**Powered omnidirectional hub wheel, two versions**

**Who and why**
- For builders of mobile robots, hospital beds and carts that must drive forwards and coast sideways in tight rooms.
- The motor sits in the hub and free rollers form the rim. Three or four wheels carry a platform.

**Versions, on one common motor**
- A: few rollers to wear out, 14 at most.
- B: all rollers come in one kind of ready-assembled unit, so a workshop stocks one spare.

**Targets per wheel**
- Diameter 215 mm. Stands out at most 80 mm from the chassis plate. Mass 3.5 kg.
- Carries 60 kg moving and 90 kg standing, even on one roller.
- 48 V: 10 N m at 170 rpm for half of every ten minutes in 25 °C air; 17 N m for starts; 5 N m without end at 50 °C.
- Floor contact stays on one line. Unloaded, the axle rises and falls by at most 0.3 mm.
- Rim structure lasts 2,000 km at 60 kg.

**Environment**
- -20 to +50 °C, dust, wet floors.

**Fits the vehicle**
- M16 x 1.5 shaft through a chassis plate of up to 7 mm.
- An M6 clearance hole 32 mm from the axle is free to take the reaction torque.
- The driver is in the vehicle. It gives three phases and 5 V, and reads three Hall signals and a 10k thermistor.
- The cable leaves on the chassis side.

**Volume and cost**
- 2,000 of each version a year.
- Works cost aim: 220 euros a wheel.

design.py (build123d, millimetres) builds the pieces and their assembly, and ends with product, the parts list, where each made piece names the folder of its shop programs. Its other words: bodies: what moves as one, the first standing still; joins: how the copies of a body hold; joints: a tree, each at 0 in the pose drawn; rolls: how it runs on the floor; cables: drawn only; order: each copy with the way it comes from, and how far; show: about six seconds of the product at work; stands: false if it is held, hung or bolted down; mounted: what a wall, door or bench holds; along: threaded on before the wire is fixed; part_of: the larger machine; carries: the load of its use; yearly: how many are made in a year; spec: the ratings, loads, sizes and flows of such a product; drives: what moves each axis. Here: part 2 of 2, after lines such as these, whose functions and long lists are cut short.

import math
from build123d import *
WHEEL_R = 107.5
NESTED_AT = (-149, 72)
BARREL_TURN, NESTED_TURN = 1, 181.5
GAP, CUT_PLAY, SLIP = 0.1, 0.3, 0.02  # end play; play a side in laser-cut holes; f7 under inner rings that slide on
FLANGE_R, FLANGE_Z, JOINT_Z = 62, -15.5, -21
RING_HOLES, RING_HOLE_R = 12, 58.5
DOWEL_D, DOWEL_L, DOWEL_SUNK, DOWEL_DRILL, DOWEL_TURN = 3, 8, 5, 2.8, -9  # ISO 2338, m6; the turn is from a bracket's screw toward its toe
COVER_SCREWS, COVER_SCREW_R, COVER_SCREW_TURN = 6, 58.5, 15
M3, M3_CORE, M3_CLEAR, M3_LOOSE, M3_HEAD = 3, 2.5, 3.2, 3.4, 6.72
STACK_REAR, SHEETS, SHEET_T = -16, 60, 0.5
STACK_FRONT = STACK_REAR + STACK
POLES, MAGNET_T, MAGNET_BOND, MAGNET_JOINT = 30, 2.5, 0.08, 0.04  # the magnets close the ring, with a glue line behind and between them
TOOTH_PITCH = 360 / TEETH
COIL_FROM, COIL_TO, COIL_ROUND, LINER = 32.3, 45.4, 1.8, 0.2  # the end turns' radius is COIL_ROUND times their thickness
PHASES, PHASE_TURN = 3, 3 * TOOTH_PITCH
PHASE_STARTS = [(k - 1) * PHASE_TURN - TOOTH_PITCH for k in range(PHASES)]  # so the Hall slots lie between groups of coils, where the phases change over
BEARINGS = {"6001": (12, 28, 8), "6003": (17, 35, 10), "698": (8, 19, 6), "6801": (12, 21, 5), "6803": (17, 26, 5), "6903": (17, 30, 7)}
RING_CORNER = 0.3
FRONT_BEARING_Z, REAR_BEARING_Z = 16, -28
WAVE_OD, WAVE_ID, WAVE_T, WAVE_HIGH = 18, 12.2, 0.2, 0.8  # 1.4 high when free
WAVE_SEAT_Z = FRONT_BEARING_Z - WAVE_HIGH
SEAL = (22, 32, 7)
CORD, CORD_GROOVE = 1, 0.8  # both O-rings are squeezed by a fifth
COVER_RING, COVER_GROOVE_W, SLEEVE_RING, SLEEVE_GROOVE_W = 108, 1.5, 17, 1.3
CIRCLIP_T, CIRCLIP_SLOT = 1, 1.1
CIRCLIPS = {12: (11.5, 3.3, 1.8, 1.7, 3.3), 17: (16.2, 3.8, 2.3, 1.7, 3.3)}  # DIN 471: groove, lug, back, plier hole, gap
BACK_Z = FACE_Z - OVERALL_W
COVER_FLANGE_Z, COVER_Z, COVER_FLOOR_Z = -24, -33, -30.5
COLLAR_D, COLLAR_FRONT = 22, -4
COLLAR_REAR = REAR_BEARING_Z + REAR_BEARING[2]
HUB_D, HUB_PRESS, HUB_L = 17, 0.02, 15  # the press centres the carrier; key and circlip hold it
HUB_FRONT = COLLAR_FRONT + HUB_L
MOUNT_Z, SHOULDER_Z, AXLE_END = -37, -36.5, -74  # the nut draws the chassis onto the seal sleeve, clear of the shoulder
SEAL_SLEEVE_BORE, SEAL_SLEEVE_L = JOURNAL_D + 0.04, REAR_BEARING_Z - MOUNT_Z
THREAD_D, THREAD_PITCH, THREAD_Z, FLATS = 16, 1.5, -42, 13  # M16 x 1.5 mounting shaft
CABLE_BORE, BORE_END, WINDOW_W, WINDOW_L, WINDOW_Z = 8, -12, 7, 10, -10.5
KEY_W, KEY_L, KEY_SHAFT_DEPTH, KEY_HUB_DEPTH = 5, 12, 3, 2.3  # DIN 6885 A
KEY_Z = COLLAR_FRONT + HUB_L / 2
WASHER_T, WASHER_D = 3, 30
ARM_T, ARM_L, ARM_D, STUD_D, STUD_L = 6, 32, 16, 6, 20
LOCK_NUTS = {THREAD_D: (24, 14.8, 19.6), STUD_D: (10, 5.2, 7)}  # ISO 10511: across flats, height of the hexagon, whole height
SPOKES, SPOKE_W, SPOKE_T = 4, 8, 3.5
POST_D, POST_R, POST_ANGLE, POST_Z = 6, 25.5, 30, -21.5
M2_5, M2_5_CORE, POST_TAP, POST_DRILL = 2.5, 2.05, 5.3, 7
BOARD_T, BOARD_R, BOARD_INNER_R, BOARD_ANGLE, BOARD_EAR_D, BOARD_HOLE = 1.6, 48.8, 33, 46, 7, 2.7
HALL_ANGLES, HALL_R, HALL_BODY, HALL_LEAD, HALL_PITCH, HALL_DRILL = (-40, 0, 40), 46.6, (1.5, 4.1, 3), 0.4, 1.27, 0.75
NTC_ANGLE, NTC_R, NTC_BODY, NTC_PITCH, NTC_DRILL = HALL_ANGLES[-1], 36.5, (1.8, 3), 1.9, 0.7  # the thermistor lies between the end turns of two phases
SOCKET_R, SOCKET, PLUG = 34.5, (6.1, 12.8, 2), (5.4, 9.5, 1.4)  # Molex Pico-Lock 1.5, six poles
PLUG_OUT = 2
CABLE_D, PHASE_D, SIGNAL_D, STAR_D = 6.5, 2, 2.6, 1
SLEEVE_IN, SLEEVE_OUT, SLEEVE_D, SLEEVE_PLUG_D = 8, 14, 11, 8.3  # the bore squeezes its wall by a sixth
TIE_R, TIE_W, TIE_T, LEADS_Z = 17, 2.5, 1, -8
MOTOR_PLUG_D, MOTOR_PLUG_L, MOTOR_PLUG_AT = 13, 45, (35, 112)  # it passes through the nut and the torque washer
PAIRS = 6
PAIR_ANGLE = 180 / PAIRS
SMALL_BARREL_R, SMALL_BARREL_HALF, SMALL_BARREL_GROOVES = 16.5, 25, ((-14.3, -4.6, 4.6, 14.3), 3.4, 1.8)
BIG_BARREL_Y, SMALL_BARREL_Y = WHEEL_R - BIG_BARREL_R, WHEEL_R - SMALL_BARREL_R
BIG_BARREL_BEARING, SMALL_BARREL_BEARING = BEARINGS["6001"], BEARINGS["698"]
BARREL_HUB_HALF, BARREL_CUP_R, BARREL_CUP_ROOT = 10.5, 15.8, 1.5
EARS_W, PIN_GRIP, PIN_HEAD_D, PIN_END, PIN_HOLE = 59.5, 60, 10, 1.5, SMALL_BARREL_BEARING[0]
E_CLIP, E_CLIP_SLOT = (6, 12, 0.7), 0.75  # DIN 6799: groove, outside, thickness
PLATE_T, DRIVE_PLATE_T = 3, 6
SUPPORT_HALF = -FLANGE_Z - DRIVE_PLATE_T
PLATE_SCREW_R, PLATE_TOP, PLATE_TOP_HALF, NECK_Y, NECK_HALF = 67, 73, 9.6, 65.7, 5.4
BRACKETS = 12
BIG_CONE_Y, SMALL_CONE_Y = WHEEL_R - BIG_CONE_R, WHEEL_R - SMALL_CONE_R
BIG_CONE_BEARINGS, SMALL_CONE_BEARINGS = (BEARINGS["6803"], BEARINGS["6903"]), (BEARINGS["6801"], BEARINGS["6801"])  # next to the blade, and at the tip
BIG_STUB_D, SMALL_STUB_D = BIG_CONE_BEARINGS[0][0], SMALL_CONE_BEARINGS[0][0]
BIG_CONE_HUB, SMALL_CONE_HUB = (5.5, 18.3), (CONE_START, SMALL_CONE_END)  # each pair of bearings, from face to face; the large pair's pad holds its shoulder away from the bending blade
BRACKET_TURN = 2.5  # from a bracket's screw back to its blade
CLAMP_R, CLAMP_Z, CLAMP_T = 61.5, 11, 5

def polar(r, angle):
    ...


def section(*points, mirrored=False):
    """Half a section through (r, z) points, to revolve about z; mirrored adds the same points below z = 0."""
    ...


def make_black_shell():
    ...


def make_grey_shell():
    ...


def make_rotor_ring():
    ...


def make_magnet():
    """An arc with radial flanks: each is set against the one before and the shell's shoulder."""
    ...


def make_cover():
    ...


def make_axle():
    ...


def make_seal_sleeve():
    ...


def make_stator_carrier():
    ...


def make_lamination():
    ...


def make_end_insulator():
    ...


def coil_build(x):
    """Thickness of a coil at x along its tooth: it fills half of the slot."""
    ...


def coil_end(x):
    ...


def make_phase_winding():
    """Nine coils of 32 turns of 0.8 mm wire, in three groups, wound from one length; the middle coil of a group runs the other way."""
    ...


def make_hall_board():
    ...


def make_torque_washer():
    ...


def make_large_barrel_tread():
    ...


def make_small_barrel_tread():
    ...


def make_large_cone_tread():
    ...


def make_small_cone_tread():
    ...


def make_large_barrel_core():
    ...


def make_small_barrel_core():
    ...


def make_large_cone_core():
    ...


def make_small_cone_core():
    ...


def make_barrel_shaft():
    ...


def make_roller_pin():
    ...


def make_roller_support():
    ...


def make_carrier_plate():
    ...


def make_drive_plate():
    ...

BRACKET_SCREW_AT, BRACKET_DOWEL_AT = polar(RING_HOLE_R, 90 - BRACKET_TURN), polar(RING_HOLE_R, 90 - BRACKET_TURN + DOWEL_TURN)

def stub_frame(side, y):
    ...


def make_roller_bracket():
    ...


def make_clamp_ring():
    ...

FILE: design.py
# ---------------------------------------------------------------- bought parts

def inner_ring_r(bearing):
    return (bearing[0] + 0.32 * (bearing[1] - bearing[0])) / 2


def raceway(r, w):
    return [(r, 0.3 * w), (r - 0.08 * w, 0.5 * w), (r, 0.7 * w)]


def make_inner_ring(bearing):
    bore, r, w, corner = bearing[0] / 2, inner_ring_r(bearing), bearing[2], RING_CORNER
    with BuildPart() as ring:
        revolve(section((bore, corner), (bore + corner, 0), (r, 0), *raceway(r, w), (r, w), (bore + corner, w), (bore, w - corner)), axis=Axis.Z)
    return ring.part


def make_outer_ring(bearing):
    """The outer ring with the balls and the two seals, which lie a little below its faces."""
    r, w, bore, land, sunk = bearing[1] / 2, bearing[2], inner_ring_r(bearing) + 0.04, bearing[1] / 2 - 0.16 * (bearing[1] - bearing[0]), 0.3
    with BuildPart() as ring:
        revolve(section((bore, sunk), (land, sunk), (land, 0), (r - 0.3, 0), (r, 0.3), (r, w - 0.3), (r - 0.3, w),
                        (land, w), (land, w - sunk), (bore, w - sunk), *raceway(bore, w)[::-1]), axis=Axis.Z)
    return ring.part


def make_circlip(d):
    groove, lug, back, hole, gap = CIRCLIPS[d]
    inner, across = groove / 2, gap / 2 + hole
    with BuildPart() as clip:
        with BuildSketch():
            with Locations((0, 0.2 * back)):
                Circle(inner + 0.8 * back)
            with Locations((-across, -0.6 * inner), (across, -0.6 * inner)):
                Rectangle(2 * hole, inner + lug, align=(Align.CENTER, Align.MAX))
            Circle(inner + lug, mode=Mode.INTERSECT)
            Circle(inner, mode=Mode.SUBTRACT)
            Rectangle(gap, inner + 2 * lug, align=(Align.CENTER, Align.MAX), mode=Mode.SUBTRACT)
            with Locations(*[(x, -math.sqrt((inner + lug - hole) ** 2 - across**2)) for x in (-across, across)]):
                Circle(hole / 2, mode=Mode.SUBTRACT)
        extrude(amount=CIRCLIP_T)
    return clip.part


def make_wave_washer():
    rise = (WAVE_HIGH - WAVE_T) / 2
    wave = lambda r: Edge.make_spline([(*polar(r, a), rise + rise * math.cos(math.radians(3 * a))) for a in range(0, 360, 10)], periodic=True)
    with BuildPart() as washer:
        extrude(Face.make_surface_from_curves(wave(WAVE_ID / 2), wave(WAVE_OD / 2)), amount=WAVE_T, dir=(0, 0, 1))
    return washer.part


def make_shaft_seal():
    r, h, w = SEAL[0] / 2, (SEAL[1] - SEAL[0]) / 2, SEAL[2]
    case = [(0.93, 0), (1, 0.1), (1, 0.9), (0.93, 1), (0.76, 1), (0.72, 0.95), (0.72, 0.28)]
    lip = [(0.3, 0.28), (0.25, 0.42), (0.3, 0.56), (0.41, 0.66), (0.36, 0.88), (0.3, 0.95), (0.23, 0.95), (0, 0.72), (0.2, 0.28), (0.22, 0)]
    with BuildPart() as seal:
        revolve(section(*[(r + a * h, b * w) for a, b in case], *[(r + a * w, b * w) for a, b in lip]), axis=Axis.Z)
    return seal.part


def make_o_ring(bore):
    with BuildPart() as ring:
        Torus((bore + CORD) / 2, CORD / 2)
    return ring.part


def make_key():
    with BuildPart() as key:
        with BuildSketch():
            SlotOverall(KEY_L, KEY_W)
        extrude(amount=KEY_W)
        chamfer(key.edges().group_by(Axis.Z)[0] + key.edges().group_by(Axis.Z)[-1], 0.3)
    return key.part


def make_screw(d, length, head, key):
    """A socket screw whose head is the (r, z) points given."""
    top = max(z for _, z in head)
    with BuildPart() as screw:
        revolve(section((0, -length), (0.4 * d, -length), (d / 2, 0.1 * d - length), *head, (0, top)), axis=Axis.Z)
        with BuildSketch(Plane.XY.offset(top)):
            RegularPolygon(key / 2, 6, major_radius=False)
        extrude(amount=-0.45 * d, mode=Mode.SUBTRACT)
    return screw.part


def make_cap_screw(length):
    return make_screw(M3, length, [(1.5, 0), (2.75, 0), (2.75, 2.7), (2.5, 3)], 2.5)


def make_countersunk_screw(length):
    return make_screw(M3, length, [(1.5, -1.86), (M3_HEAD / 2, 0)], 2)


def make_board_screw():
    return make_screw(M2_5, 6, [(1.25, 0), (2.25, 0), (2.25, 2.25), (2, 2.5)], 2)


def make_pin_clip():
    groove, outside, thickness = E_CLIP
    with BuildPart() as clip:
        with BuildSketch():
            Circle(outside / 2)
            Circle(groove / 2, mode=Mode.SUBTRACT)
            Rectangle(outside, 0.88 * groove, align=(Align.MIN, Align.CENTER), mode=Mode.SUBTRACT)
        extrude(amount=thickness)
    return clip.part


def make_axle_washer():
    with BuildPart() as washer:
        revolve(section((8.5, 0), (WASHER_D / 2, 0), (WASHER_D / 2, WASHER_T), (8.5, WASHER_T)), axis=Axis.Z)
    return washer.part


def make_lock_nut(d):
    flats, hexagon, height = LOCK_NUTS[d]
    bevel = d / 10
    with BuildPart() as nut:
        with BuildSketch():
            RegularPolygon(flats / 2, 6, major_radius=False)
        extrude(amount=hexagon)
        revolve(section((d / 2, 0), (flats / 2, 0), (0.585 * flats, bevel), (0.585 * flats, hexagon - bevel), (flats / 2, hexagon), (d / 2, hexagon)), axis=Axis.Z, mode=Mode.INTERSECT)
        revolve(section((d / 2, hexagon), (0.47 * flats, hexagon), (0.47 * flats, height - bevel), (0.4 * flats, height), (d / 2, height)), axis=Axis.Z)
    return nut.part


def make_arm_stud():
    with BuildPart() as stud:
        Cylinder(STUD_D / 2, STUD_L, align=(Align.CENTER, Align.CENTER, Align.MIN))
        chamfer(stud.edges().sort_by(Axis.Z)[-1], STUD_D / 10)
    return stud.part


def make_dowel():
    with BuildPart() as dowel:
        Cylinder(DOWEL_D / 2, DOWEL_L, align=(Align.CENTER, Align.CENTER, Align.MIN))
        chamfer(dowel.edges().filter_by(GeomType.CIRCLE), DOWEL_D / 10)
    return dowel.part


def thermistor_z():
    """Where the bead lies in the vee between two coils, touching both at its outer end."""
    x = NTC_R + NTC_BODY[1] / 2
    corner = COIL_ROUND * coil_build(x)
    return coil_end(x) + corner - math.sqrt((corner + NTC_BODY[0] / 2) ** 2 - (corner + GAP) ** 2)


def make_thermistor():
    with BuildPart() as thermistor:
        Cylinder(NTC_BODY[0] / 2, NTC_BODY[1], rotation=(0, 90, 0))
        with GridLocations(NTC_PITCH, 0, 2, 1):
            Cylinder(HALL_LEAD / 2, thermistor_z() - POST_Z + BOARD_T + 0.8, align=(Align.CENTER, Align.CENTER, Align.MAX))
    return thermistor.part


def make_hall_sensor():
    with BuildPart() as sensor:
        Box(*HALL_BODY, align=(Align.CENTER, Align.CENTER, Align.MIN))
        with GridLocations(0, HALL_PITCH, 1, 3):
            Box(HALL_LEAD, HALL_LEAD, STACK_REAR - POST_Z + BOARD_T + 0.8, align=(Align.CENTER, Align.CENTER, Align.MAX))
    return sensor.part


def make_hall_plug():
    with BuildPart() as plug:
        Box(*PLUG, align=(Align.MIN, Align.CENTER, Align.CENTER))
        with Locations((0, 0, PLUG[2] / 2)):  # the key
            Box(PLUG[0], 3, SOCKET[2] - PLUG[2], align=(Align.MIN, Align.CENTER, Align.CENTER))
    return plug.part


def make_hall_socket():
    with BuildPart() as socket:
        Box(*SOCKET, align=(Align.MIN, Align.CENTER, Align.MIN))
        with Locations((-PLUG_OUT, 0, SOCKET[2] / 2)):
            add(make_hall_plug(), mode=Mode.SUBTRACT)
    return socket.part


def make_cable_sleeve():
    bore = CABLE_D / 2
    with BuildPart() as sleeve:
        revolve(section((bore, SLEEVE_IN), (CABLE_BORE / 2 - 0.3, SLEEVE_IN), (SLEEVE_PLUG_D / 2, SLEEVE_IN - 1), (SLEEVE_PLUG_D / 2, 0), (SLEEVE_D / 2, 0), (SLEEVE_D / 2, -3),
                        (bore + 0.8, -SLEEVE_OUT), (bore, -SLEEVE_OUT)), axis=Axis.Z)
    return sleeve.part


def make_cable_tie():
    """Drawn tight round a spoke and the leads that lie behind it."""
    top, bottom = COLLAR_FRONT + SPOKE_T, LEADS_Z - SIGNAL_D / 2 - GAP
    with BuildPart() as tie:
        with BuildSketch(Plane.YZ), Locations((0, (top + bottom) / 2)):
            RectangleRounded(SPOKE_W + 2 * TIE_T, top - bottom + 2 * TIE_T, TIE_T)
            Rectangle(SPOKE_W, top - bottom, mode=Mode.SUBTRACT)
        extrude(amount=TIE_W / 2, both=True)
        with Locations((0, 0, top)):
            Box(4.7, 5, 3.6, align=(Align.CENTER, Align.CENTER, Align.MIN))
    return tie.part


def make_motor_plug():
    r, bore = MOTOR_PLUG_D / 2, CABLE_D / 2
    with BuildPart() as plug:
        revolve(section((0, 0), (bore + 0.8, 0), (r - 1.5, 12), (r, 14), (r, MOTOR_PLUG_L - 12), (r - 1.2, MOTOR_PLUG_L - 12), (r - 1.2, MOTOR_PLUG_L),
                        (r - 2.2, MOTOR_PLUG_L), (r - 2.2, MOTOR_PLUG_L - 10), (0, MOTOR_PLUG_L - 10)), axis=Axis.Z)
        with Locations((r - 2.2, 0, MOTOR_PLUG_L - 5)):  # the key
            Box(1.4, 1.6, 10)
        with Locations((0, 0, MOTOR_PLUG_L - 7)):
            with PolarLocations(2.4, 3, 60):
                Cylinder(0.9, 6)
            with PolarLocations(2, 3), PolarLocations(1, 2):
                Cylinder(0.4, 6)
    return plug.part


# ---------------------------------------------------------------- places

MOTORS = [Location((0, 0, WHEEL_R), (90, 0, 0)), Location((*NESTED_AT, WHEEL_R), (90, 0, 0))]
HUBS = [MOTORS[0] * Rot(0, 0, BARREL_TURN), MOTORS[1] * Rot(0, 0, NESTED_TURN)]
SUPPORTS = [HUBS[0] * Rot(0, 0, 2 * PAIR_ANGLE * k - 90) for k in range(PAIRS)]
SMALL_BARRELS = [place * stub_frame(1, SMALL_BARREL_Y) for place in SUPPORTS]
BIG_BARRELS = [place * Rot(0, 0, PAIR_ANGLE) * stub_frame(1, BIG_BARREL_Y) for place in SUPPORTS]
BRACKET_PLACES = [HUBS[1] * Rot(0, 0, 360 / BRACKETS * k + BRACKET_TURN - 90) for k in range(BRACKETS)]
BIG_CONES = [place * stub_frame(-1, BIG_CONE_Y) for place in BRACKET_PLACES]
SMALL_CONES = [place * stub_frame(1, SMALL_CONE_Y) for place in BRACKET_PLACES]
PIN_CLIPS = [place * Pos(0, 0, PIN_GRIP - EARS_W / 2) * Rot(0, 0, -90) for place in SMALL_BARRELS]
FLIP = Rot(0, 180, 0)
BOARD_PLACE = Pos(0, 0, POST_Z) * FLIP
ARM_Z = MOUNT_Z - ARM_T


def along(frames, *heights):
    return [frame * Pos(0, 0, z) for frame in frames for z in heights]


def around(frames, r, count, z, start=0):
    return [frame * Rot(0, 0, start + 360 * k / count) * Pos(r, 0, z) for frame in frames for k in range(count)]


BEARING_PLACES = {
    "Front bearing": ("6001", along(MOTORS, FRONT_BEARING_Z)),
    "Rear bearing": ("6003", along(MOTORS, REAR_BEARING_Z)),
    "Large barrel bearing": ("6001", along(BIG_BARRELS, -BARREL_HUB_HALF, BARREL_HUB_HALF - BIG_BARREL_BEARING[2])),
    "Small barrel bearing": ("698", along(SMALL_BARRELS, -SMALL_BARREL_HALF, SMALL_BARREL_HALF - SMALL_BARREL_BEARING[2])),
    "Large cone root bearing": ("6803", along(BIG_CONES, BIG_CONE_HUB[0])),
    "Large cone bearing": ("6903", along(BIG_CONES, BIG_CONE_HUB[1] - BIG_CONE_BEARINGS[1][2])),
    "Small cone bearing": ("6801", along(SMALL_CONES, SMALL_CONE_HUB[0], SMALL_CONE_HUB[1] - SMALL_CONE_BEARINGS[1][2])),
}


def copies(piece, places):
    return [place * piece for place in places]


def rings(name, make):
    size, places = BEARING_PLACES[name]
    return copies(make(BEARINGS[size]), places)


if __name__ == "__main__":
    assembly = Compound(children=[
        *copies(make_axle(), MOTORS),  # Axle
        *copies(make_key(), [m * Pos(HUB_D / 2 - KEY_SHAFT_DEPTH, 0, KEY_Z) * Rot(0, 90, 0) for m in MOTORS]),  # Key
        *copies(make_stator_carrier(), MOTORS),  # Stator carrier
        *copies(make_circlip(HUB_D), along(MOTORS, HUB_FRONT)),  # Carrier circlip
        *copies(make_lamination(), along(MOTORS, *[STACK_REAR + k * SHEET_T for k in range(SHEETS)])),  # Lamination
        *copies(make_end_insulator(), [m * end for m in MOTORS for end in (Pos(0, 0, STACK_FRONT), Pos(0, 0, STACK_REAR) * Rot(180, 0, 0))]),  # End insulator
        *copies(make_phase_winding(), [m * Rot(0, 0, start) for m in MOTORS for start in PHASE_STARTS]),  # Phase winding
        *copies(make_hall_sensor(), [m * Rot(0, 0, 180 + a) * Pos(HALL_R, 0, STACK_REAR) for m in MOTORS for a in HALL_ANGLES]),  # Hall sensor
        *copies(make_thermistor(), [m * Rot(0, 0, 180 - NTC_ANGLE) * Pos(NTC_R, 0, thermistor_z()) for m in MOTORS]),  # Thermistor
        *copies(make_hall_board(), [m * BOARD_PLACE for m in MOTORS]),  # Hall board
        *copies(make_board_screw(), [m * BOARD_PLACE * Pos(*polar(POST_R, side * POST_ANGLE), BOARD_T) for m in MOTORS for side in (1, -1)]),  # Board screw
        *copies(make_hall_socket(), [m * BOARD_PLACE * Pos(SOCKET_R, 0, BOARD_T) for m in MOTORS]),  # Hall socket
        *copies(make_hall_plug(), [m * BOARD_PLACE * Pos(SOCKET_R - PLUG_OUT, 0, BOARD_T + SOCKET[2] / 2) for m in MOTORS]),  # Hall plug
        *copies(make_cable_tie(), around(MOTORS, TIE_R, 2, 0)),  # Cable tie
        *copies(make_cable_sleeve(), along(MOTORS, AXLE_END)),  # Cable sleeve
        *copies(make_motor_plug(), [Location((x + MOTOR_PLUG_AT[0], y + MOTOR_PLUG_AT[1], MOTOR_PLUG_D / 2), (0, 90, 0)) for x, y in ((0, 0), NESTED_AT)]),  # Motor plug
        *copies(make_seal_sleeve(), along(MOTORS, MOUNT_Z)),  # Seal sleeve
        *copies(make_o_ring(SLEEVE_RING), along(MOTORS, MOUNT_Z + SEAL_SLEEVE_L / 2)),  # Sleeve O-ring
        *copies(make_torque_washer(), along(MOTORS, ARM_Z)),  # Torque washer
        *copies(make_arm_stud(), [m * Pos(0, ARM_L, MOUNT_Z) * FLIP for m in MOTORS]),  # Arm stud
        *copies(make_lock_nut(STUD_D), [m * Pos(0, ARM_L, ARM_Z) * FLIP for m in MOTORS]),  # Arm nut
        *copies(make_axle_washer(), along(MOTORS, ARM_Z - WASHER_T)),  # Axle washer
        *copies(make_lock_nut(THREAD_D), [p * FLIP for p in along(MOTORS, ARM_Z - WASHER_T)]),  # Axle nut
        HUBS[0] * make_grey_shell(),  # Grey shell-1
        HUBS[1] * make_black_shell(),  # Black shell-1
        *copies(make_rotor_ring(), HUBS),  # Rotor ring
        *copies(make_magnet(), around(HUBS, 0, POLES, 0)),  # Magnet
        *copies(make_wave_washer(), along(MOTORS, WAVE_SEAT_Z)),  # Wave washer
        *copies(make_cover(), HUBS),  # Cover
        *copies(make_o_ring(COVER_RING), along(HUBS, JOINT_Z - CORD_GROOVE / 2)),  # Cover O-ring
        *copies(make_shaft_seal(), along(HUBS, BACK_Z)),  # Shaft seal
        *copies(make_cap_screw(8), [p * FLIP for p in around(HUBS, COVER_SCREW_R, COVER_SCREWS, COVER_FLANGE_Z, COVER_SCREW_TURN)]),  # Cover screw
        *rings("Front bearing", make_inner_ring),  # Front bearing inner
        *rings("Front bearing", make_outer_ring),  # Front bearing outer
        *rings("Rear bearing", make_inner_ring),  # Rear bearing inner
        *rings("Rear bearing", make_outer_ring),  # Rear bearing outer
        *copies(make_roller_support(), SUPPORTS),  # Roller support
        HUBS[0] * Pos(0, 0, SUPPORT_HALF) * make_carrier_plate(),  # Carrier plate-1
        HUBS[0] * Pos(0, 0, FLANGE_Z) * make_drive_plate(),  # Drive plate-1
        *copies(make_countersunk_screw(10), around(HUBS[:1], PLATE_SCREW_R, PAIRS, SUPPORT_HALF + PLATE_T)),  # Carrier screw
        *copies(make_cap_screw(12), [p * FLIP for p in around(HUBS[:1], PLATE_SCREW_R, PAIRS, FLANGE_Z)]),  # Support screw
        *copies(make_cap_screw(14), [p * FLIP for p in around(HUBS[:1], RING_HOLE_R, PAIRS, COVER_FLANGE_Z)]),  # Drive screw
        *copies(make_barrel_shaft(), BIG_BARRELS),  # Barrel shaft
        *copies(make_roller_pin(), SMALL_BARRELS),  # Roller pin
        *copies(make_pin_clip(), PIN_CLIPS),  # Pin clip
        *copies(make_large_barrel_core(), BIG_BARRELS),  # Large barrel core
        *copies(make_large_barrel_tread(), BIG_BARRELS),  # Large barrel tread
        *copies(make_small_barrel_core(), SMALL_BARRELS),  # Small barrel core
        *copies(make_small_barrel_tread(), SMALL_BARRELS),  # Small barrel tread
        *rings("Large barrel bearing", make_inner_ring),  # Large barrel bearing inner
        *rings("Large barrel bearing", make_outer_ring),  # Large barrel bearing outer
        *rings("Small barrel bearing", make_inner_ring),  # Small barrel bearing inner
        *rings("Small barrel bearing", make_outer_ring),  # Small barrel bearing outer
        *copies(make_roller_bracket(), BRACKET_PLACES),  # Roller bracket
        *copies(make_dowel(), along([place * Pos(*BRACKET_DOWEL_AT) for place in BRACKET_PLACES], FLANGE_Z + DOWEL_SUNK - DOWEL_L, CLAMP_Z - DOWEL_SUNK)),  # Bracket dowel
        HUBS[1] * Pos(0, 0, CLAMP_Z) * make_clamp_ring(),  # Clamp ring-1
        *copies(make_cap_screw(40), [p * FLIP for p in around(HUBS[1:], RING_HOLE_R, BRACKETS, COVER_FLANGE_Z)]),  # Bracket screw
        *copies(make_large_cone_core(), BIG_CONES),  # Large cone core
        *copies(make_large_cone_tread(), BIG_CONES),  # Large cone tread
        *copies(make_small_cone_core(), SMALL_CONES),  # Small cone core
        *copies(make_small_cone_tread(), SMALL_CONES),  # Small cone tread
        *rings("Large cone root bearing", make_inner_ring),  # Large cone root bearing inner
        *rings("Large cone root bearing", make_outer_ring),  # Large cone root bearing outer
        *rings("Large cone bearing", make_inner_ring),  # Large cone bearing inner
        *rings("Large cone bearing", make_outer_ring),  # Large cone bearing outer
        *rings("Small cone bearing", make_inner_ring),  # Small cone bearing inner
        *rings("Small cone bearing", make_outer_ring),  # Small cone bearing outer
        *copies(make_circlip(BIG_STUB_D), along(BIG_CONES, BIG_CONE_HUB[1])),  # Large cone circlip
        *copies(make_circlip(SMALL_STUB_D), along(SMALL_CONES, SMALL_CONE_HUB[1])),  # Small cone circlip
    ])


# ---------------------------------------------------------------- product

FRONT, BACK = [0, -1, 0], [0, 1, 0]
PER_MOTOR = {"Lamination": SHEETS, "End insulator": 2, "Phase winding": PHASES, "Hall sensor": len(HALL_ANGLES), "Board screw": 2, "Cable tie": 2, "Magnet": POLES, "Cover screw": COVER_SCREWS}
SHELLS, HUB_NAMES = ["Grey shell-1", "Black shell-1"], ["barrel hub", "nested hub"]
ROLLERS = {"Large barrel": (BIG_BARRELS, 0), "Small barrel": (SMALL_BARRELS, 0), "Large cone": (BIG_CONES, 1), "Small cone": (SMALL_CONES, 1)}  # places, wheel


def one(piece, k):
    return f"{piece}-{k + 1}"


def several(piece, k, count=None):
    """The k-th set of copies of a piece."""
    count = count or PER_MOTOR.get(piece, 1)
    return [one(piece, k * count + i) for i in range(count)]


def point(frame, *at):
    return [round(v, 3) for v in (frame * Pos(*at)).position]


def way(frame, *along):
    return [round(v, 6) for v in ((frame * Pos(*along)).position - frame.position).normalized()]


def made(folder, material, finish, **more):
    return {"folder": folder, "material": material, "finish": finish, **more}


def bought(name, material, finish, grams, **more):
    return {"bought": name, "material": material, "finish": finish, "grams": grams, **more}


def circlip(d, grams):
    return bought(f"shaft circlip DIN 471 {d} x {CIRCLIP_T}, groove {CIRCLIPS[d][0]} x {CIRCLIP_SLOT}", "spring steel", "blackened spring steel", grams, flexible=True)


PIECES = {
    "Grey shell": made("grey_shell", "aluminium A380", "#505154 paint"),
    "Black shell": made("shell", "aluminium A380", "#303032 paint"),
    "Rotor ring": made("rotor_ring", "mild steel S235", "bright steel"),
    "Cover": made("cover", "aluminium A380", "black paint"),
    "Axle": made("axle", "steel C45", "zinc steel"),
    "Seal sleeve": made("seal_sleeve", "case-hardening steel 16MnCr5", "bright steel"),
    "Stator carrier": made("stator_carrier", "aluminium A380", "aluminium"),
    "Lamination": made("lamination", "electrical steel M400-50A", "grey steel"),
    "End insulator": made("end_insulator", "PA6-GF30", "#d9dcc0 plastic"),
    "Hall board": made("hall_board", "FR4", "green"),
    "Torque washer": made("torque_washer", "structural steel S355", "zinc steel"),
    "Roller support": made("roller_support", "alloy steel 42CrMo4", "#1c1c1c paint"),
    "Carrier plate": made("carrier_plate", "aluminium 5052-H32", "#1c1c1c paint"),
    "Drive plate": made("drive_plate", "aluminium 6061-T6", "#1c1c1c paint"),
    "Barrel shaft": made("barrel_shaft", "alloy steel 42CrMo4", "blackened steel"),
    "Roller pin": made("roller_pin", "alloy steel 42CrMo4", "blackened steel"),
    "Roller bracket": made("roller_bracket", "aluminium 7075-T6", "#dcdcdc aluminium"),  # the forge delivers it solution treated and aged
    "Clamp ring": made("clamp_ring", "aluminium 6061-T6", "#1c1c1c aluminium"),
    "Large barrel core": made("large_barrel_core", "aluminium 6061-T6", "#1c1c1c aluminium"),
    "Small barrel core": made("small_barrel_core", "PA6-GF30", "black plastic"),
    "Large cone core": made("large_cone_core", "PA6-GF30", "black plastic"),
    "Small cone core": made("small_cone_core", "aluminium 6061-T6", "#1c1c1c aluminium"),
    **{f"{roller} tread": made(f"{roller} tread".lower().replace(" ", "_"), "TPU", "#1e1e1e rubber") for roller in ROLLERS},  # 70 Shore A
    **{f"{name} {ring}": {"bought": f"BEARING {size}"} for name, (size, _) in BEARING_PLACES.items() for ring in ("inner", "outer")},  # all 2RS and C3
    "Magnet": bought("arc magnet NdFeB N42SH, 30 x 10.3 x 2.4, nickel plated", "NdFeB", "nickel", 5.6),
    "Phase winding": bought("enamelled copper winding wire 0.8 mm, class H, 25 m with aramid slot liners", "copper", "copper", 116),
    "Hall sensor": bought("Hall latch SS41F, TO-92S, 4.5 to 24 V", "epoxy", "black plastic", 0.1),
    "Thermistor": bought("NTC thermistor 10k B3950, glass bead, 250 C", "glass", "#c8702a glass", 0.1),
    "Hall socket": bought("socket Molex Pico-Lock 504050-0691, 6 poles, 3 A, 105 C", "pa66", "black plastic", 0.3),
    "Hall plug": bought("plug Molex Pico-Lock 504051-0601, 6 poles, 3 A, 105 C", "pa66", "black plastic", 0.1),
    "Motor plug": bought("keyed motor plug, 3 poles 48 V 20 A and 6 signal poles, IP66", "PVC", "black plastic", 9),
    "Cable sleeve": bought("rubber strain relief sleeve for 6.5 mm cable, 8 mm hole", "rubber NBR", "black rubber", 0.9),
    "Cable tie": bought("cable tie 2.5 x 100, heat-stabilised nylon, 125 C, 80 N", "pa66", "natural white nylon", 0.3, flexible=True),
    "Shaft seal": bought("rotary shaft seal 22 x 32 x 7, type A, nbr", "rubber", "black rubber", 7),
    "Wave washer": bought("wave spring washer 12 x 18 x 0.2, for 12 mm shaft, 25 N", "spring steel", "bright steel", 0.216, flexible=True),
    "Key": bought("parallel key DIN6885 A 5 x 5 x 12, steel C45", "steel C45", "bright steel", 2.14),
    "Carrier circlip": circlip(HUB_D, 0.833),
    "Large cone circlip": circlip(BIG_STUB_D, 0.833),
    "Small cone circlip": circlip(SMALL_STUB_D, 0.496),
    "Pin clip": {"bought": f"DIN6799 {E_CLIP[0]}"},
    "Bracket dowel": {"bought": f"ISO2338 {DOWEL_D}x{DOWEL_L}"},
    "Cover O-ring": {"bought": f"ORING {COVER_RING}x{CORD}"},
    "Sleeve O-ring": {"bought": f"ORING {SLEEVE_RING}x{CORD}"},
    # Every screw is set with medium thread locker
    "Cover screw": {"bought": "ISO4762 M3x8"},
    "Drive screw": {"bought": "ISO4762 M3x14"},
    "Bracket screw": {"bought": "ISO4762 M3x40", "finish": "zinc steel"},
    "Carrier screw": {"bought": "ISO10642 M3x10", "finish": "stainless steel"},
    "Support screw": {"bought": "ISO4762 M3x12"},
    "Board screw": {"bought": "ISO4762 M2.5x6"},
    "Axle washer": {"bought": "ISO7089 M16"},
    # In use a chassis plate of up to 7 mm lies behind the torque washer, under the axle's washer and the arm's nut
    "Axle nut": {"bought": "ISO10511 M16x1.5"},  # 60 N m
    "Arm stud": {"bought": f"STUD M{STUD_D}x{STUD_L}"},
    "Arm nut": {"bought": f"ISO10511 M{STUD_D}"},
}


def rotor_copies(m):
    pieces = ("Rotor ring", "Magnet", "Cover", "Cover O-ring", "Shaft seal", "Cover screw", "Front bearing outer", "Rear bearing outer")
    return [SHELLS[m], *[copy for piece in pieces for copy in several(piece, m)]]


def roller_rings(roller, k, ring):
    """The inner or outer rings of a roller's two bearings, in their order along its axis."""
    if roller == "Large cone":
        return [one(f"{roller} root bearing {ring}", k), one(f"{roller} bearing {ring}", k)]
    return several(f"{roller} bearing {ring}", k, 2)


def inner_rings(roller):
    return [ring for k in range(len(ROLLERS[roller][0])) for ring in roller_rings(roller, k, "inner")]


BODIES = {
    "axles": [one("Axle", m) for m in range(2)],
    "barrel hub": [*rotor_copies(0), "Carrier plate-1", "Drive plate-1", *inner_rings("Large barrel"), *inner_rings("Small barrel"),
                   *[copy for piece in ("Roller support", "Carrier screw", "Support screw", "Drive screw", "Barrel shaft", "Roller pin", "Pin clip") for copy in several(piece, 0, PAIRS)]],
    "nested hub": [*rotor_copies(1), "Clamp ring-1", *inner_rings("Large cone"), *inner_rings("Small cone"), *several("Bracket dowel", 0, 2 * BRACKETS),
                   *[copy for piece in ("Roller bracket", "Bracket screw", "Large cone circlip", "Small cone circlip") for copy in several(piece, 0, BRACKETS)]],
    **{f"{roller.lower()} {k + 1}": [one(f"{roller} core", k), one(f"{roller} tread", k), *roller_rings(roller, k, "outer")]
       for roller, (places, _) in ROLLERS.items() for k in range(len(places))},
}
DRIVES = ["barrel drive", "nested drive"]

JOINTS = [
    *[{"name": DRIVES[m], "type": "hinge", "on": "axles", "moves": HUB_NAMES[m], "at": point(MOTORS[m], 0, 0, 0), "axis": BACK} for m in range(2)],
    *[{"name": f"{roller.lower()} {k + 1} spin", "type": "hinge", "on": HUB_NAMES[m], "moves": f"{roller.lower()} {k + 1}", "at": point(place, 0, 0, 10 * m), "axis": way(place, 0, 0, 1)}
      for roller, (places, m) in ROLLERS.items() for k, place in enumerate(places)],
]


def motor_joins(m):
    axle, carrier, cover, board, sheets = *[one(piece, m) for piece in ("Axle", "Stator carrier", "Cover", "Hall board")], several("Lamination", m)
    return [
        [carrier, axle, "press"], [one("Key", m), axle, "press"], [one("Cable sleeve", m), axle, "press"],
        [one("Rear bearing inner", m), axle, "press"], [one("Carrier circlip", m), axle, "snap"],
        [sheets[0], carrier, "glue"], [sheets[-1], carrier, "glue"],
        *[[a, b, "glue"] for a, b in zip(sheets[1:], sheets)],  # bonding varnish
        *[[insulator, sheet, "glue"] for insulator, sheet in zip(several("End insulator", m), (sheets[-1], sheets[0]))],
        *[[winding, several("End insulator", m)[0], "tie"] for winding in several("Phase winding", m)],
        *[[sensor, board, "solder"] for sensor in several("Hall sensor", m)], [one("Thermistor", m), board, "solder"], [one("Hall socket", m), board, "solder"],
        [one("Hall plug", m), one("Hall socket", m), "press"],  # a latch that fingers undo
        [one("Arm stud", m), one("Torque washer", m), "press"],
        *[[tie, carrier, "tie"] for tie in several("Cable tie", m)],
        [SHELLS[m], one("Rotor ring", m), "overmould"], *[[magnet, one("Rotor ring", m), "glue"] for magnet in several("Magnet", m)],
        # Both outer rings are pressed in wet with retaining compound for 175 C, which holds them once the warm aluminium has lost its grip
        [one("Front bearing outer", m), SHELLS[m], "press"], [one("Rear bearing outer", m), cover, "press"], [one("Shaft seal", m), cover, "press"],
    ]


def roller_joins(roller):
    return [join for k in range(len(ROLLERS[roller][0])) for join in (
        [one(f"{roller} tread", k), one(f"{roller} core", k), "overmould"],
        *[[ring, one(f"{roller} core", k), "press"] for ring in roller_rings(roller, k, "outer")])]


JOINS = [
    *motor_joins(0), *motor_joins(1),
    *[join for roller in ROLLERS for join in roller_joins(roller)],
    *[[ring, one("Barrel shaft", k), "press"] for k in range(PAIRS) for ring in several("Large barrel bearing inner", k, 2)],
    *[[dowel, one("Roller bracket", k), "press"] for k in range(BRACKETS) for dowel in several("Bracket dowel", k, 2)],
    *[[one("Pin clip", k), one("Roller pin", k), "snap"] for k in range(PAIRS)],
    *[[one(f"{roller} circlip", k), one("Roller bracket", k), "snap"] for roller in ("Large cone", "Small cone") for k in range(BRACKETS)],
]


def put(names, direction=None, travel=0, **more):
    return {"put": [names] if isinstance(names, str) else names, **({"from": direction, "travel": travel} if direction else {}), **more}


def group(name, *steps):
    return {"group": name, "steps": list(steps)}


def bearing(name, k):
    return [one(f"{name} inner", k), one(f"{name} outer", k)]


def motor_order(m):
    of, name = lambda piece: several(piece, m), HUB_NAMES[m].split()[0]
    return [
        group(f"{name} stator", put(of("Stator carrier")), *[put(sheet, FRONT, 40) for sheet in of("Lamination")],
              put(of("End insulator")[0], FRONT, 15), put(of("End insulator")[1], BACK, 15), *[put(winding, in_place="wound") for winding in of("Phase winding")]),
        group(f"{name} board", put(of("Hall board")), put(of("Hall socket"), BACK, 10), put(of("Hall sensor"), FRONT, 15), put(of("Thermistor"), FRONT, 15)),
        group(f"{name} rotor", put(of("Rotor ring")), put(SHELLS[m], FRONT, 50), *[put(magnet, BACK, 45) for magnet in of("Magnet")], put(bearing("Front bearing", m), BACK, 55)),
        group(f"{name} cover", put(of("Cover")), put(bearing("Rear bearing", m), FRONT, 20), put(of("Shaft seal"), BACK, 15), put(of("Cover O-ring"), FRONT, 10)),
        group(f"{name} sleeve", put(of("Seal sleeve")), put(of("Sleeve O-ring"), FRONT, 8)),
        group(f"{name} arm", put(of("Torque washer")), put(of("Arm stud"), FRONT, 25)),
        group(f"{name} motor", put(of("Axle")), put(of("Key"), [1, 0, 0], 15), put(f"@{name} stator", FRONT, 55), put(of("Carrier circlip"), FRONT, 20), put(of("Wave washer"), FRONT, 15),
              put(f"@{name} board", BACK, 65), put(of("Board screw"), BACK, 60), put(of("Cable sleeve"), BACK, 15), put(of("Motor plug"), BACK, 40),
              put(of("Hall plug"), path=[[6, 0, 0], [0, 60, 0]]), put(of("Cable tie"), in_place="tied"),
              put(f"@{name} rotor", FRONT, 55), put(f"@{name} cover", BACK, 75), put(of("Cover screw"), BACK, 20), put(f"@{name} sleeve", BACK, 65)),
    ]


def roller_order(roller, k, shaft=None):
    place = ROLLERS[roller][0][k]
    up, down = way(place, 0, 0, 1), way(place, 0, 0, -1)
    lower, upper = map(list, zip(roller_rings(roller, k, "inner"), roller_rings(roller, k, "outer")))
    return group(f"{roller.lower()} {k + 1}", put(one(f"{roller} core", k)), put(one(f"{roller} tread", k), up, 60), put(lower, down, 30),
                 *([put(one(shaft, k), up, 45)] if shaft else []), put(upper, up, 30))


def barrel_order():
    """Supports and large barrels are chained into two half rings, which slide together along two opposite shafts."""
    steps = []
    for k, place in enumerate(SUPPORTS):
        steps += [roller_order("Small barrel", k), roller_order("Large barrel", k, "Barrel shaft"),
                  group(f"support {k + 1}", put(one("Roller support", k)), put(f"@small barrel {k + 1}", way(place, 0, 1, 0), 30), put(one("Roller pin", k), way(place, -1, 0, 0), 70),
                        put(one("Pin clip", k), way(place, 0, 1, 0), 15))]
    onward = lambda k: way(BIG_BARRELS[k], 0, 0, -1)
    for first in (0, PAIRS // 2):
        chain = [step for k in range(first, first + PAIRS // 2) for step in (put(f"@support {k + 1}", onward(k - 1) if k > first else None, 40), put(f"@large barrel {k + 1}", onward(k), 40))]
        steps.append(group(f"barrel half {1 + bool(first)}", *chain))
    return [*steps, group("barrel ring", put("@barrel half 1"), put("@barrel half 2", onward(PAIRS // 2 - 1), 60), put("Drive plate-1", BACK, 30), put(several("Support screw", 0, PAIRS), BACK, 25))]


def nested_order():
    """Each small cone noses into the large one before it. Two half rings slide together in a nest, and the clamp ring then holds all twelve by their dowels."""
    steps = []
    for k in range(BRACKETS):
        left, right = way(BIG_CONES[k], 0, 0, 1), way(SMALL_CONES[k], 0, 0, 1)
        steps += [roller_order("Large cone", k), roller_order("Small cone", k),
                  group(f"bracket {k + 1}", put(one("Roller bracket", k)), put(one("Bracket dowel", 2 * k), BACK, 10), put(one("Bracket dowel", 2 * k + 1), FRONT, 10),
                        put(f"@large cone {k + 1}", left, 30), put(one("Large cone circlip", k), left, 20),
                        put(f"@small cone {k + 1}", right, 30), put(one("Small cone circlip", k), right, 15))]
    onward = lambda k: way(BIG_CONES[k], 0, 0, 1)
    for first in (0, BRACKETS // 2):
        steps.append(group(f"nested half {1 + bool(first)}", *[put(f"@bracket {k + 1}", onward(k - 1) if k > first else None, 40) for k in range(first, first + BRACKETS // 2)]))
    return [*steps, group("nested ring", put("@nested half 1"), put("@nested half 2", onward(BRACKETS // 2 - 1), 60), put("Clamp ring-1", FRONT, 25))]


def mounting(m):
    return [put(f"@{HUB_NAMES[m].split()[0]} arm", BACK, 55), *[put(one(piece, m), BACK, 55) for piece in ("Axle washer", "Axle nut", "Arm nut")]]


# The cable comes with its motor plug moulded on; its signal contacts go into the Hall plug once they are through the axle
# The support screws are tightened once a band has drawn the six feet onto the shell; the thermistor is bedded in heat-conducting silicone
ORDER = [
    *motor_order(1), *nested_order(),
    group("nested wheel", put("@nested motor"), put("@nested ring", FRONT, 60), put(several("Bracket screw", 0, BRACKETS), BACK, 50), *mounting(1)),
    *motor_order(0), *barrel_order(),
    group("barrel wheel", put("@barrel motor"), put("@barrel ring", FRONT, 60), put(several("Drive screw", 0, PAIRS), BACK, 30),
          put("Carrier plate-1", FRONT, 30), put(several("Carrier screw", 0, PAIRS), FRONT, 25), *mounting(0)),
    put("@nested wheel"), put("@barrel wheel", FRONT, 260),
]


def cable(d, finish, frame, *corners, bend=3.1):
    """A cable on the fixed body through corners, each rounded to bend diameters."""
    corners, radius = [Vector(*c) for c in corners], bend * d
    heads = [(b - a).normalized() for a, b in zip(corners, corners[1:])]
    stations = [(corners[0], heads[0])]
    for corner, before, after in zip(corners[1:], heads, heads[1:]):
        turn = math.radians(before.get_angle(after))
        reach = radius * math.tan(turn / 2)
        middle = corner + (after - before).normalized() * (radius / math.cos(turn / 2) - radius)
        stations += [(corner - before * reach, before), (middle, before + after), (corner + after * reach, after)]
    stations.append((corners[-1], heads[-1]))
    return {"d": d, "finish": finish, "through": [["axles", point(frame, *at), way(frame, *head)] for at, head in stations]}


def motor_cables(motor):
    split, lead_x = COLLAR_REAR - 2, (COIL_FROM + COIL_TO) / 2
    floor, plug_z, socket_z = MOTOR_PLUG_D / 2 - WHEEL_R, -MOTOR_PLUG_AT[1], POST_Z - BOARD_T - SOCKET[2] / 2
    on_coil = lambda angle, drop=0: (*polar(lead_x, angle), coil_end(lead_x) - drop)
    phases = [cable(PHASE_D, colour, motor, (1.4, 2.1 * side, split), (1.4, 2.1 * side, LEADS_Z), (22, 2.1 * side, LEADS_Z), (25, 3.4 * side, -24.5),
                    *([(*polar(lead_x, start / 2), -24.5)] if abs(start) > PHASE_TURN else []), on_coil(start, 0.8))
              for side, colour, start in zip((-1, 0, 1), ("yellow plastic", "green plastic", "blue plastic"), PHASE_STARTS)]
    ends = [start + 240 + 2 * TOOTH_PITCH for start in PHASE_STARTS]
    return [
        cable(CABLE_D, "black rubber", motor, (0, 0, split), (0, 0, plug_z), (0, floor, plug_z), (MOTOR_PLUG_AT[0], floor, plug_z)),
        *phases,
        cable(SIGNAL_D, "white plastic", motor, (-1.8, 0, split), (-1.8, 0, LEADS_Z), (-22, 0, LEADS_Z), (-27.5, 0, socket_z), (PLUG_OUT - SOCKET_R, 0, socket_z)),
        *[cable(STAR_D, "copper", motor, on_coil(a, 0.3), on_coil(a + 10, 1), on_coil(b - 10, 1), on_coil(b, 0.3)) for a, b in zip(ends, ends[1:])],
    ]


product = {
    "name": "Powered omnidirectional hub wheels, 215 mm: barrel and nested builds",
    "yearly": 2000,
    "part_of": "omnidirectional mobile robot",
    "stands": False,
    "mounted": ["Axle-1", "Axle-2"],
    "pieces": PIECES,
    "bodies": BODIES,
    "joins": JOINS,
    "joints": JOINTS,
    # Direct drive, 27 slots and 30 poles, 1.55 N m per ampere, 1.7 ohm between leads: 6.5 A and 170 rpm at rated torque, 14 A at peak, 290 rpm free.
    # The rated torque is for intermittent duty (S3, half of ten minutes); without end the closed hub sheds the heat of 7.5 N m, with the winding at 120 C in air of 25 C.
    "drives": [{"joint": DRIVES[m], "by": [one("Lamination", m * SHEETS + SHEETS // 2), one("Magnet", m * POLES)], "rated": 10, "peak": 17, "speed": 1020, "brake": False} for m in range(2)],
    # Each wheel takes its rails from the vehicle's driver, through its motor plug; fuse, contactor and stop button lie before that driver.
    # 48 V, 14 A peak: phase cores U, V, W (1 mm2) to the first coil of each phase winding; two links join the last coils in a star.
    # 5 V, 25 mA: signal lead to the Hall plug (5 V, ground, Hall A, B, C, and the thermistor in the end turns, by which the driver cuts its current at 130 C).
    "cables": [c for motor in MOTORS for c in motor_cables(motor)],
    "order": ORDER,
    "rolls": {"along": [1, 0, 0],
              "wheels": [[DRIVES[m], *[one(f"{roller} tread", k) for roller, (places, wheel) in ROLLERS.items() if wheel == m for k in range(len(places))]] for m in range(2)]},
    "show": [
        {"move": {"roll": 340}, "seconds": 2},
        {"move": {joint["name"]: 720 for joint in JOINTS[2:]}, "seconds": 2},
        {"move": {"roll": 0}, "seconds": 2},
    ],
    "carries": [{"on": ["Large barrel tread-5"], "newtons": 883, "way": [0, 0, 1]}, {"on": ["Large cone tread-4"], "newtons": 883, "way": [0, 0, 1]}],  # 90 kg standing on each wheel
    "spec": {"grams": 7000, "volts": 48, "watts": 360, "mates": [["Axle-1", "M16x1.5"], ["Axle-2", "M16x1.5"]]},  # 3.5 kg and 180 W of output a wheel
}
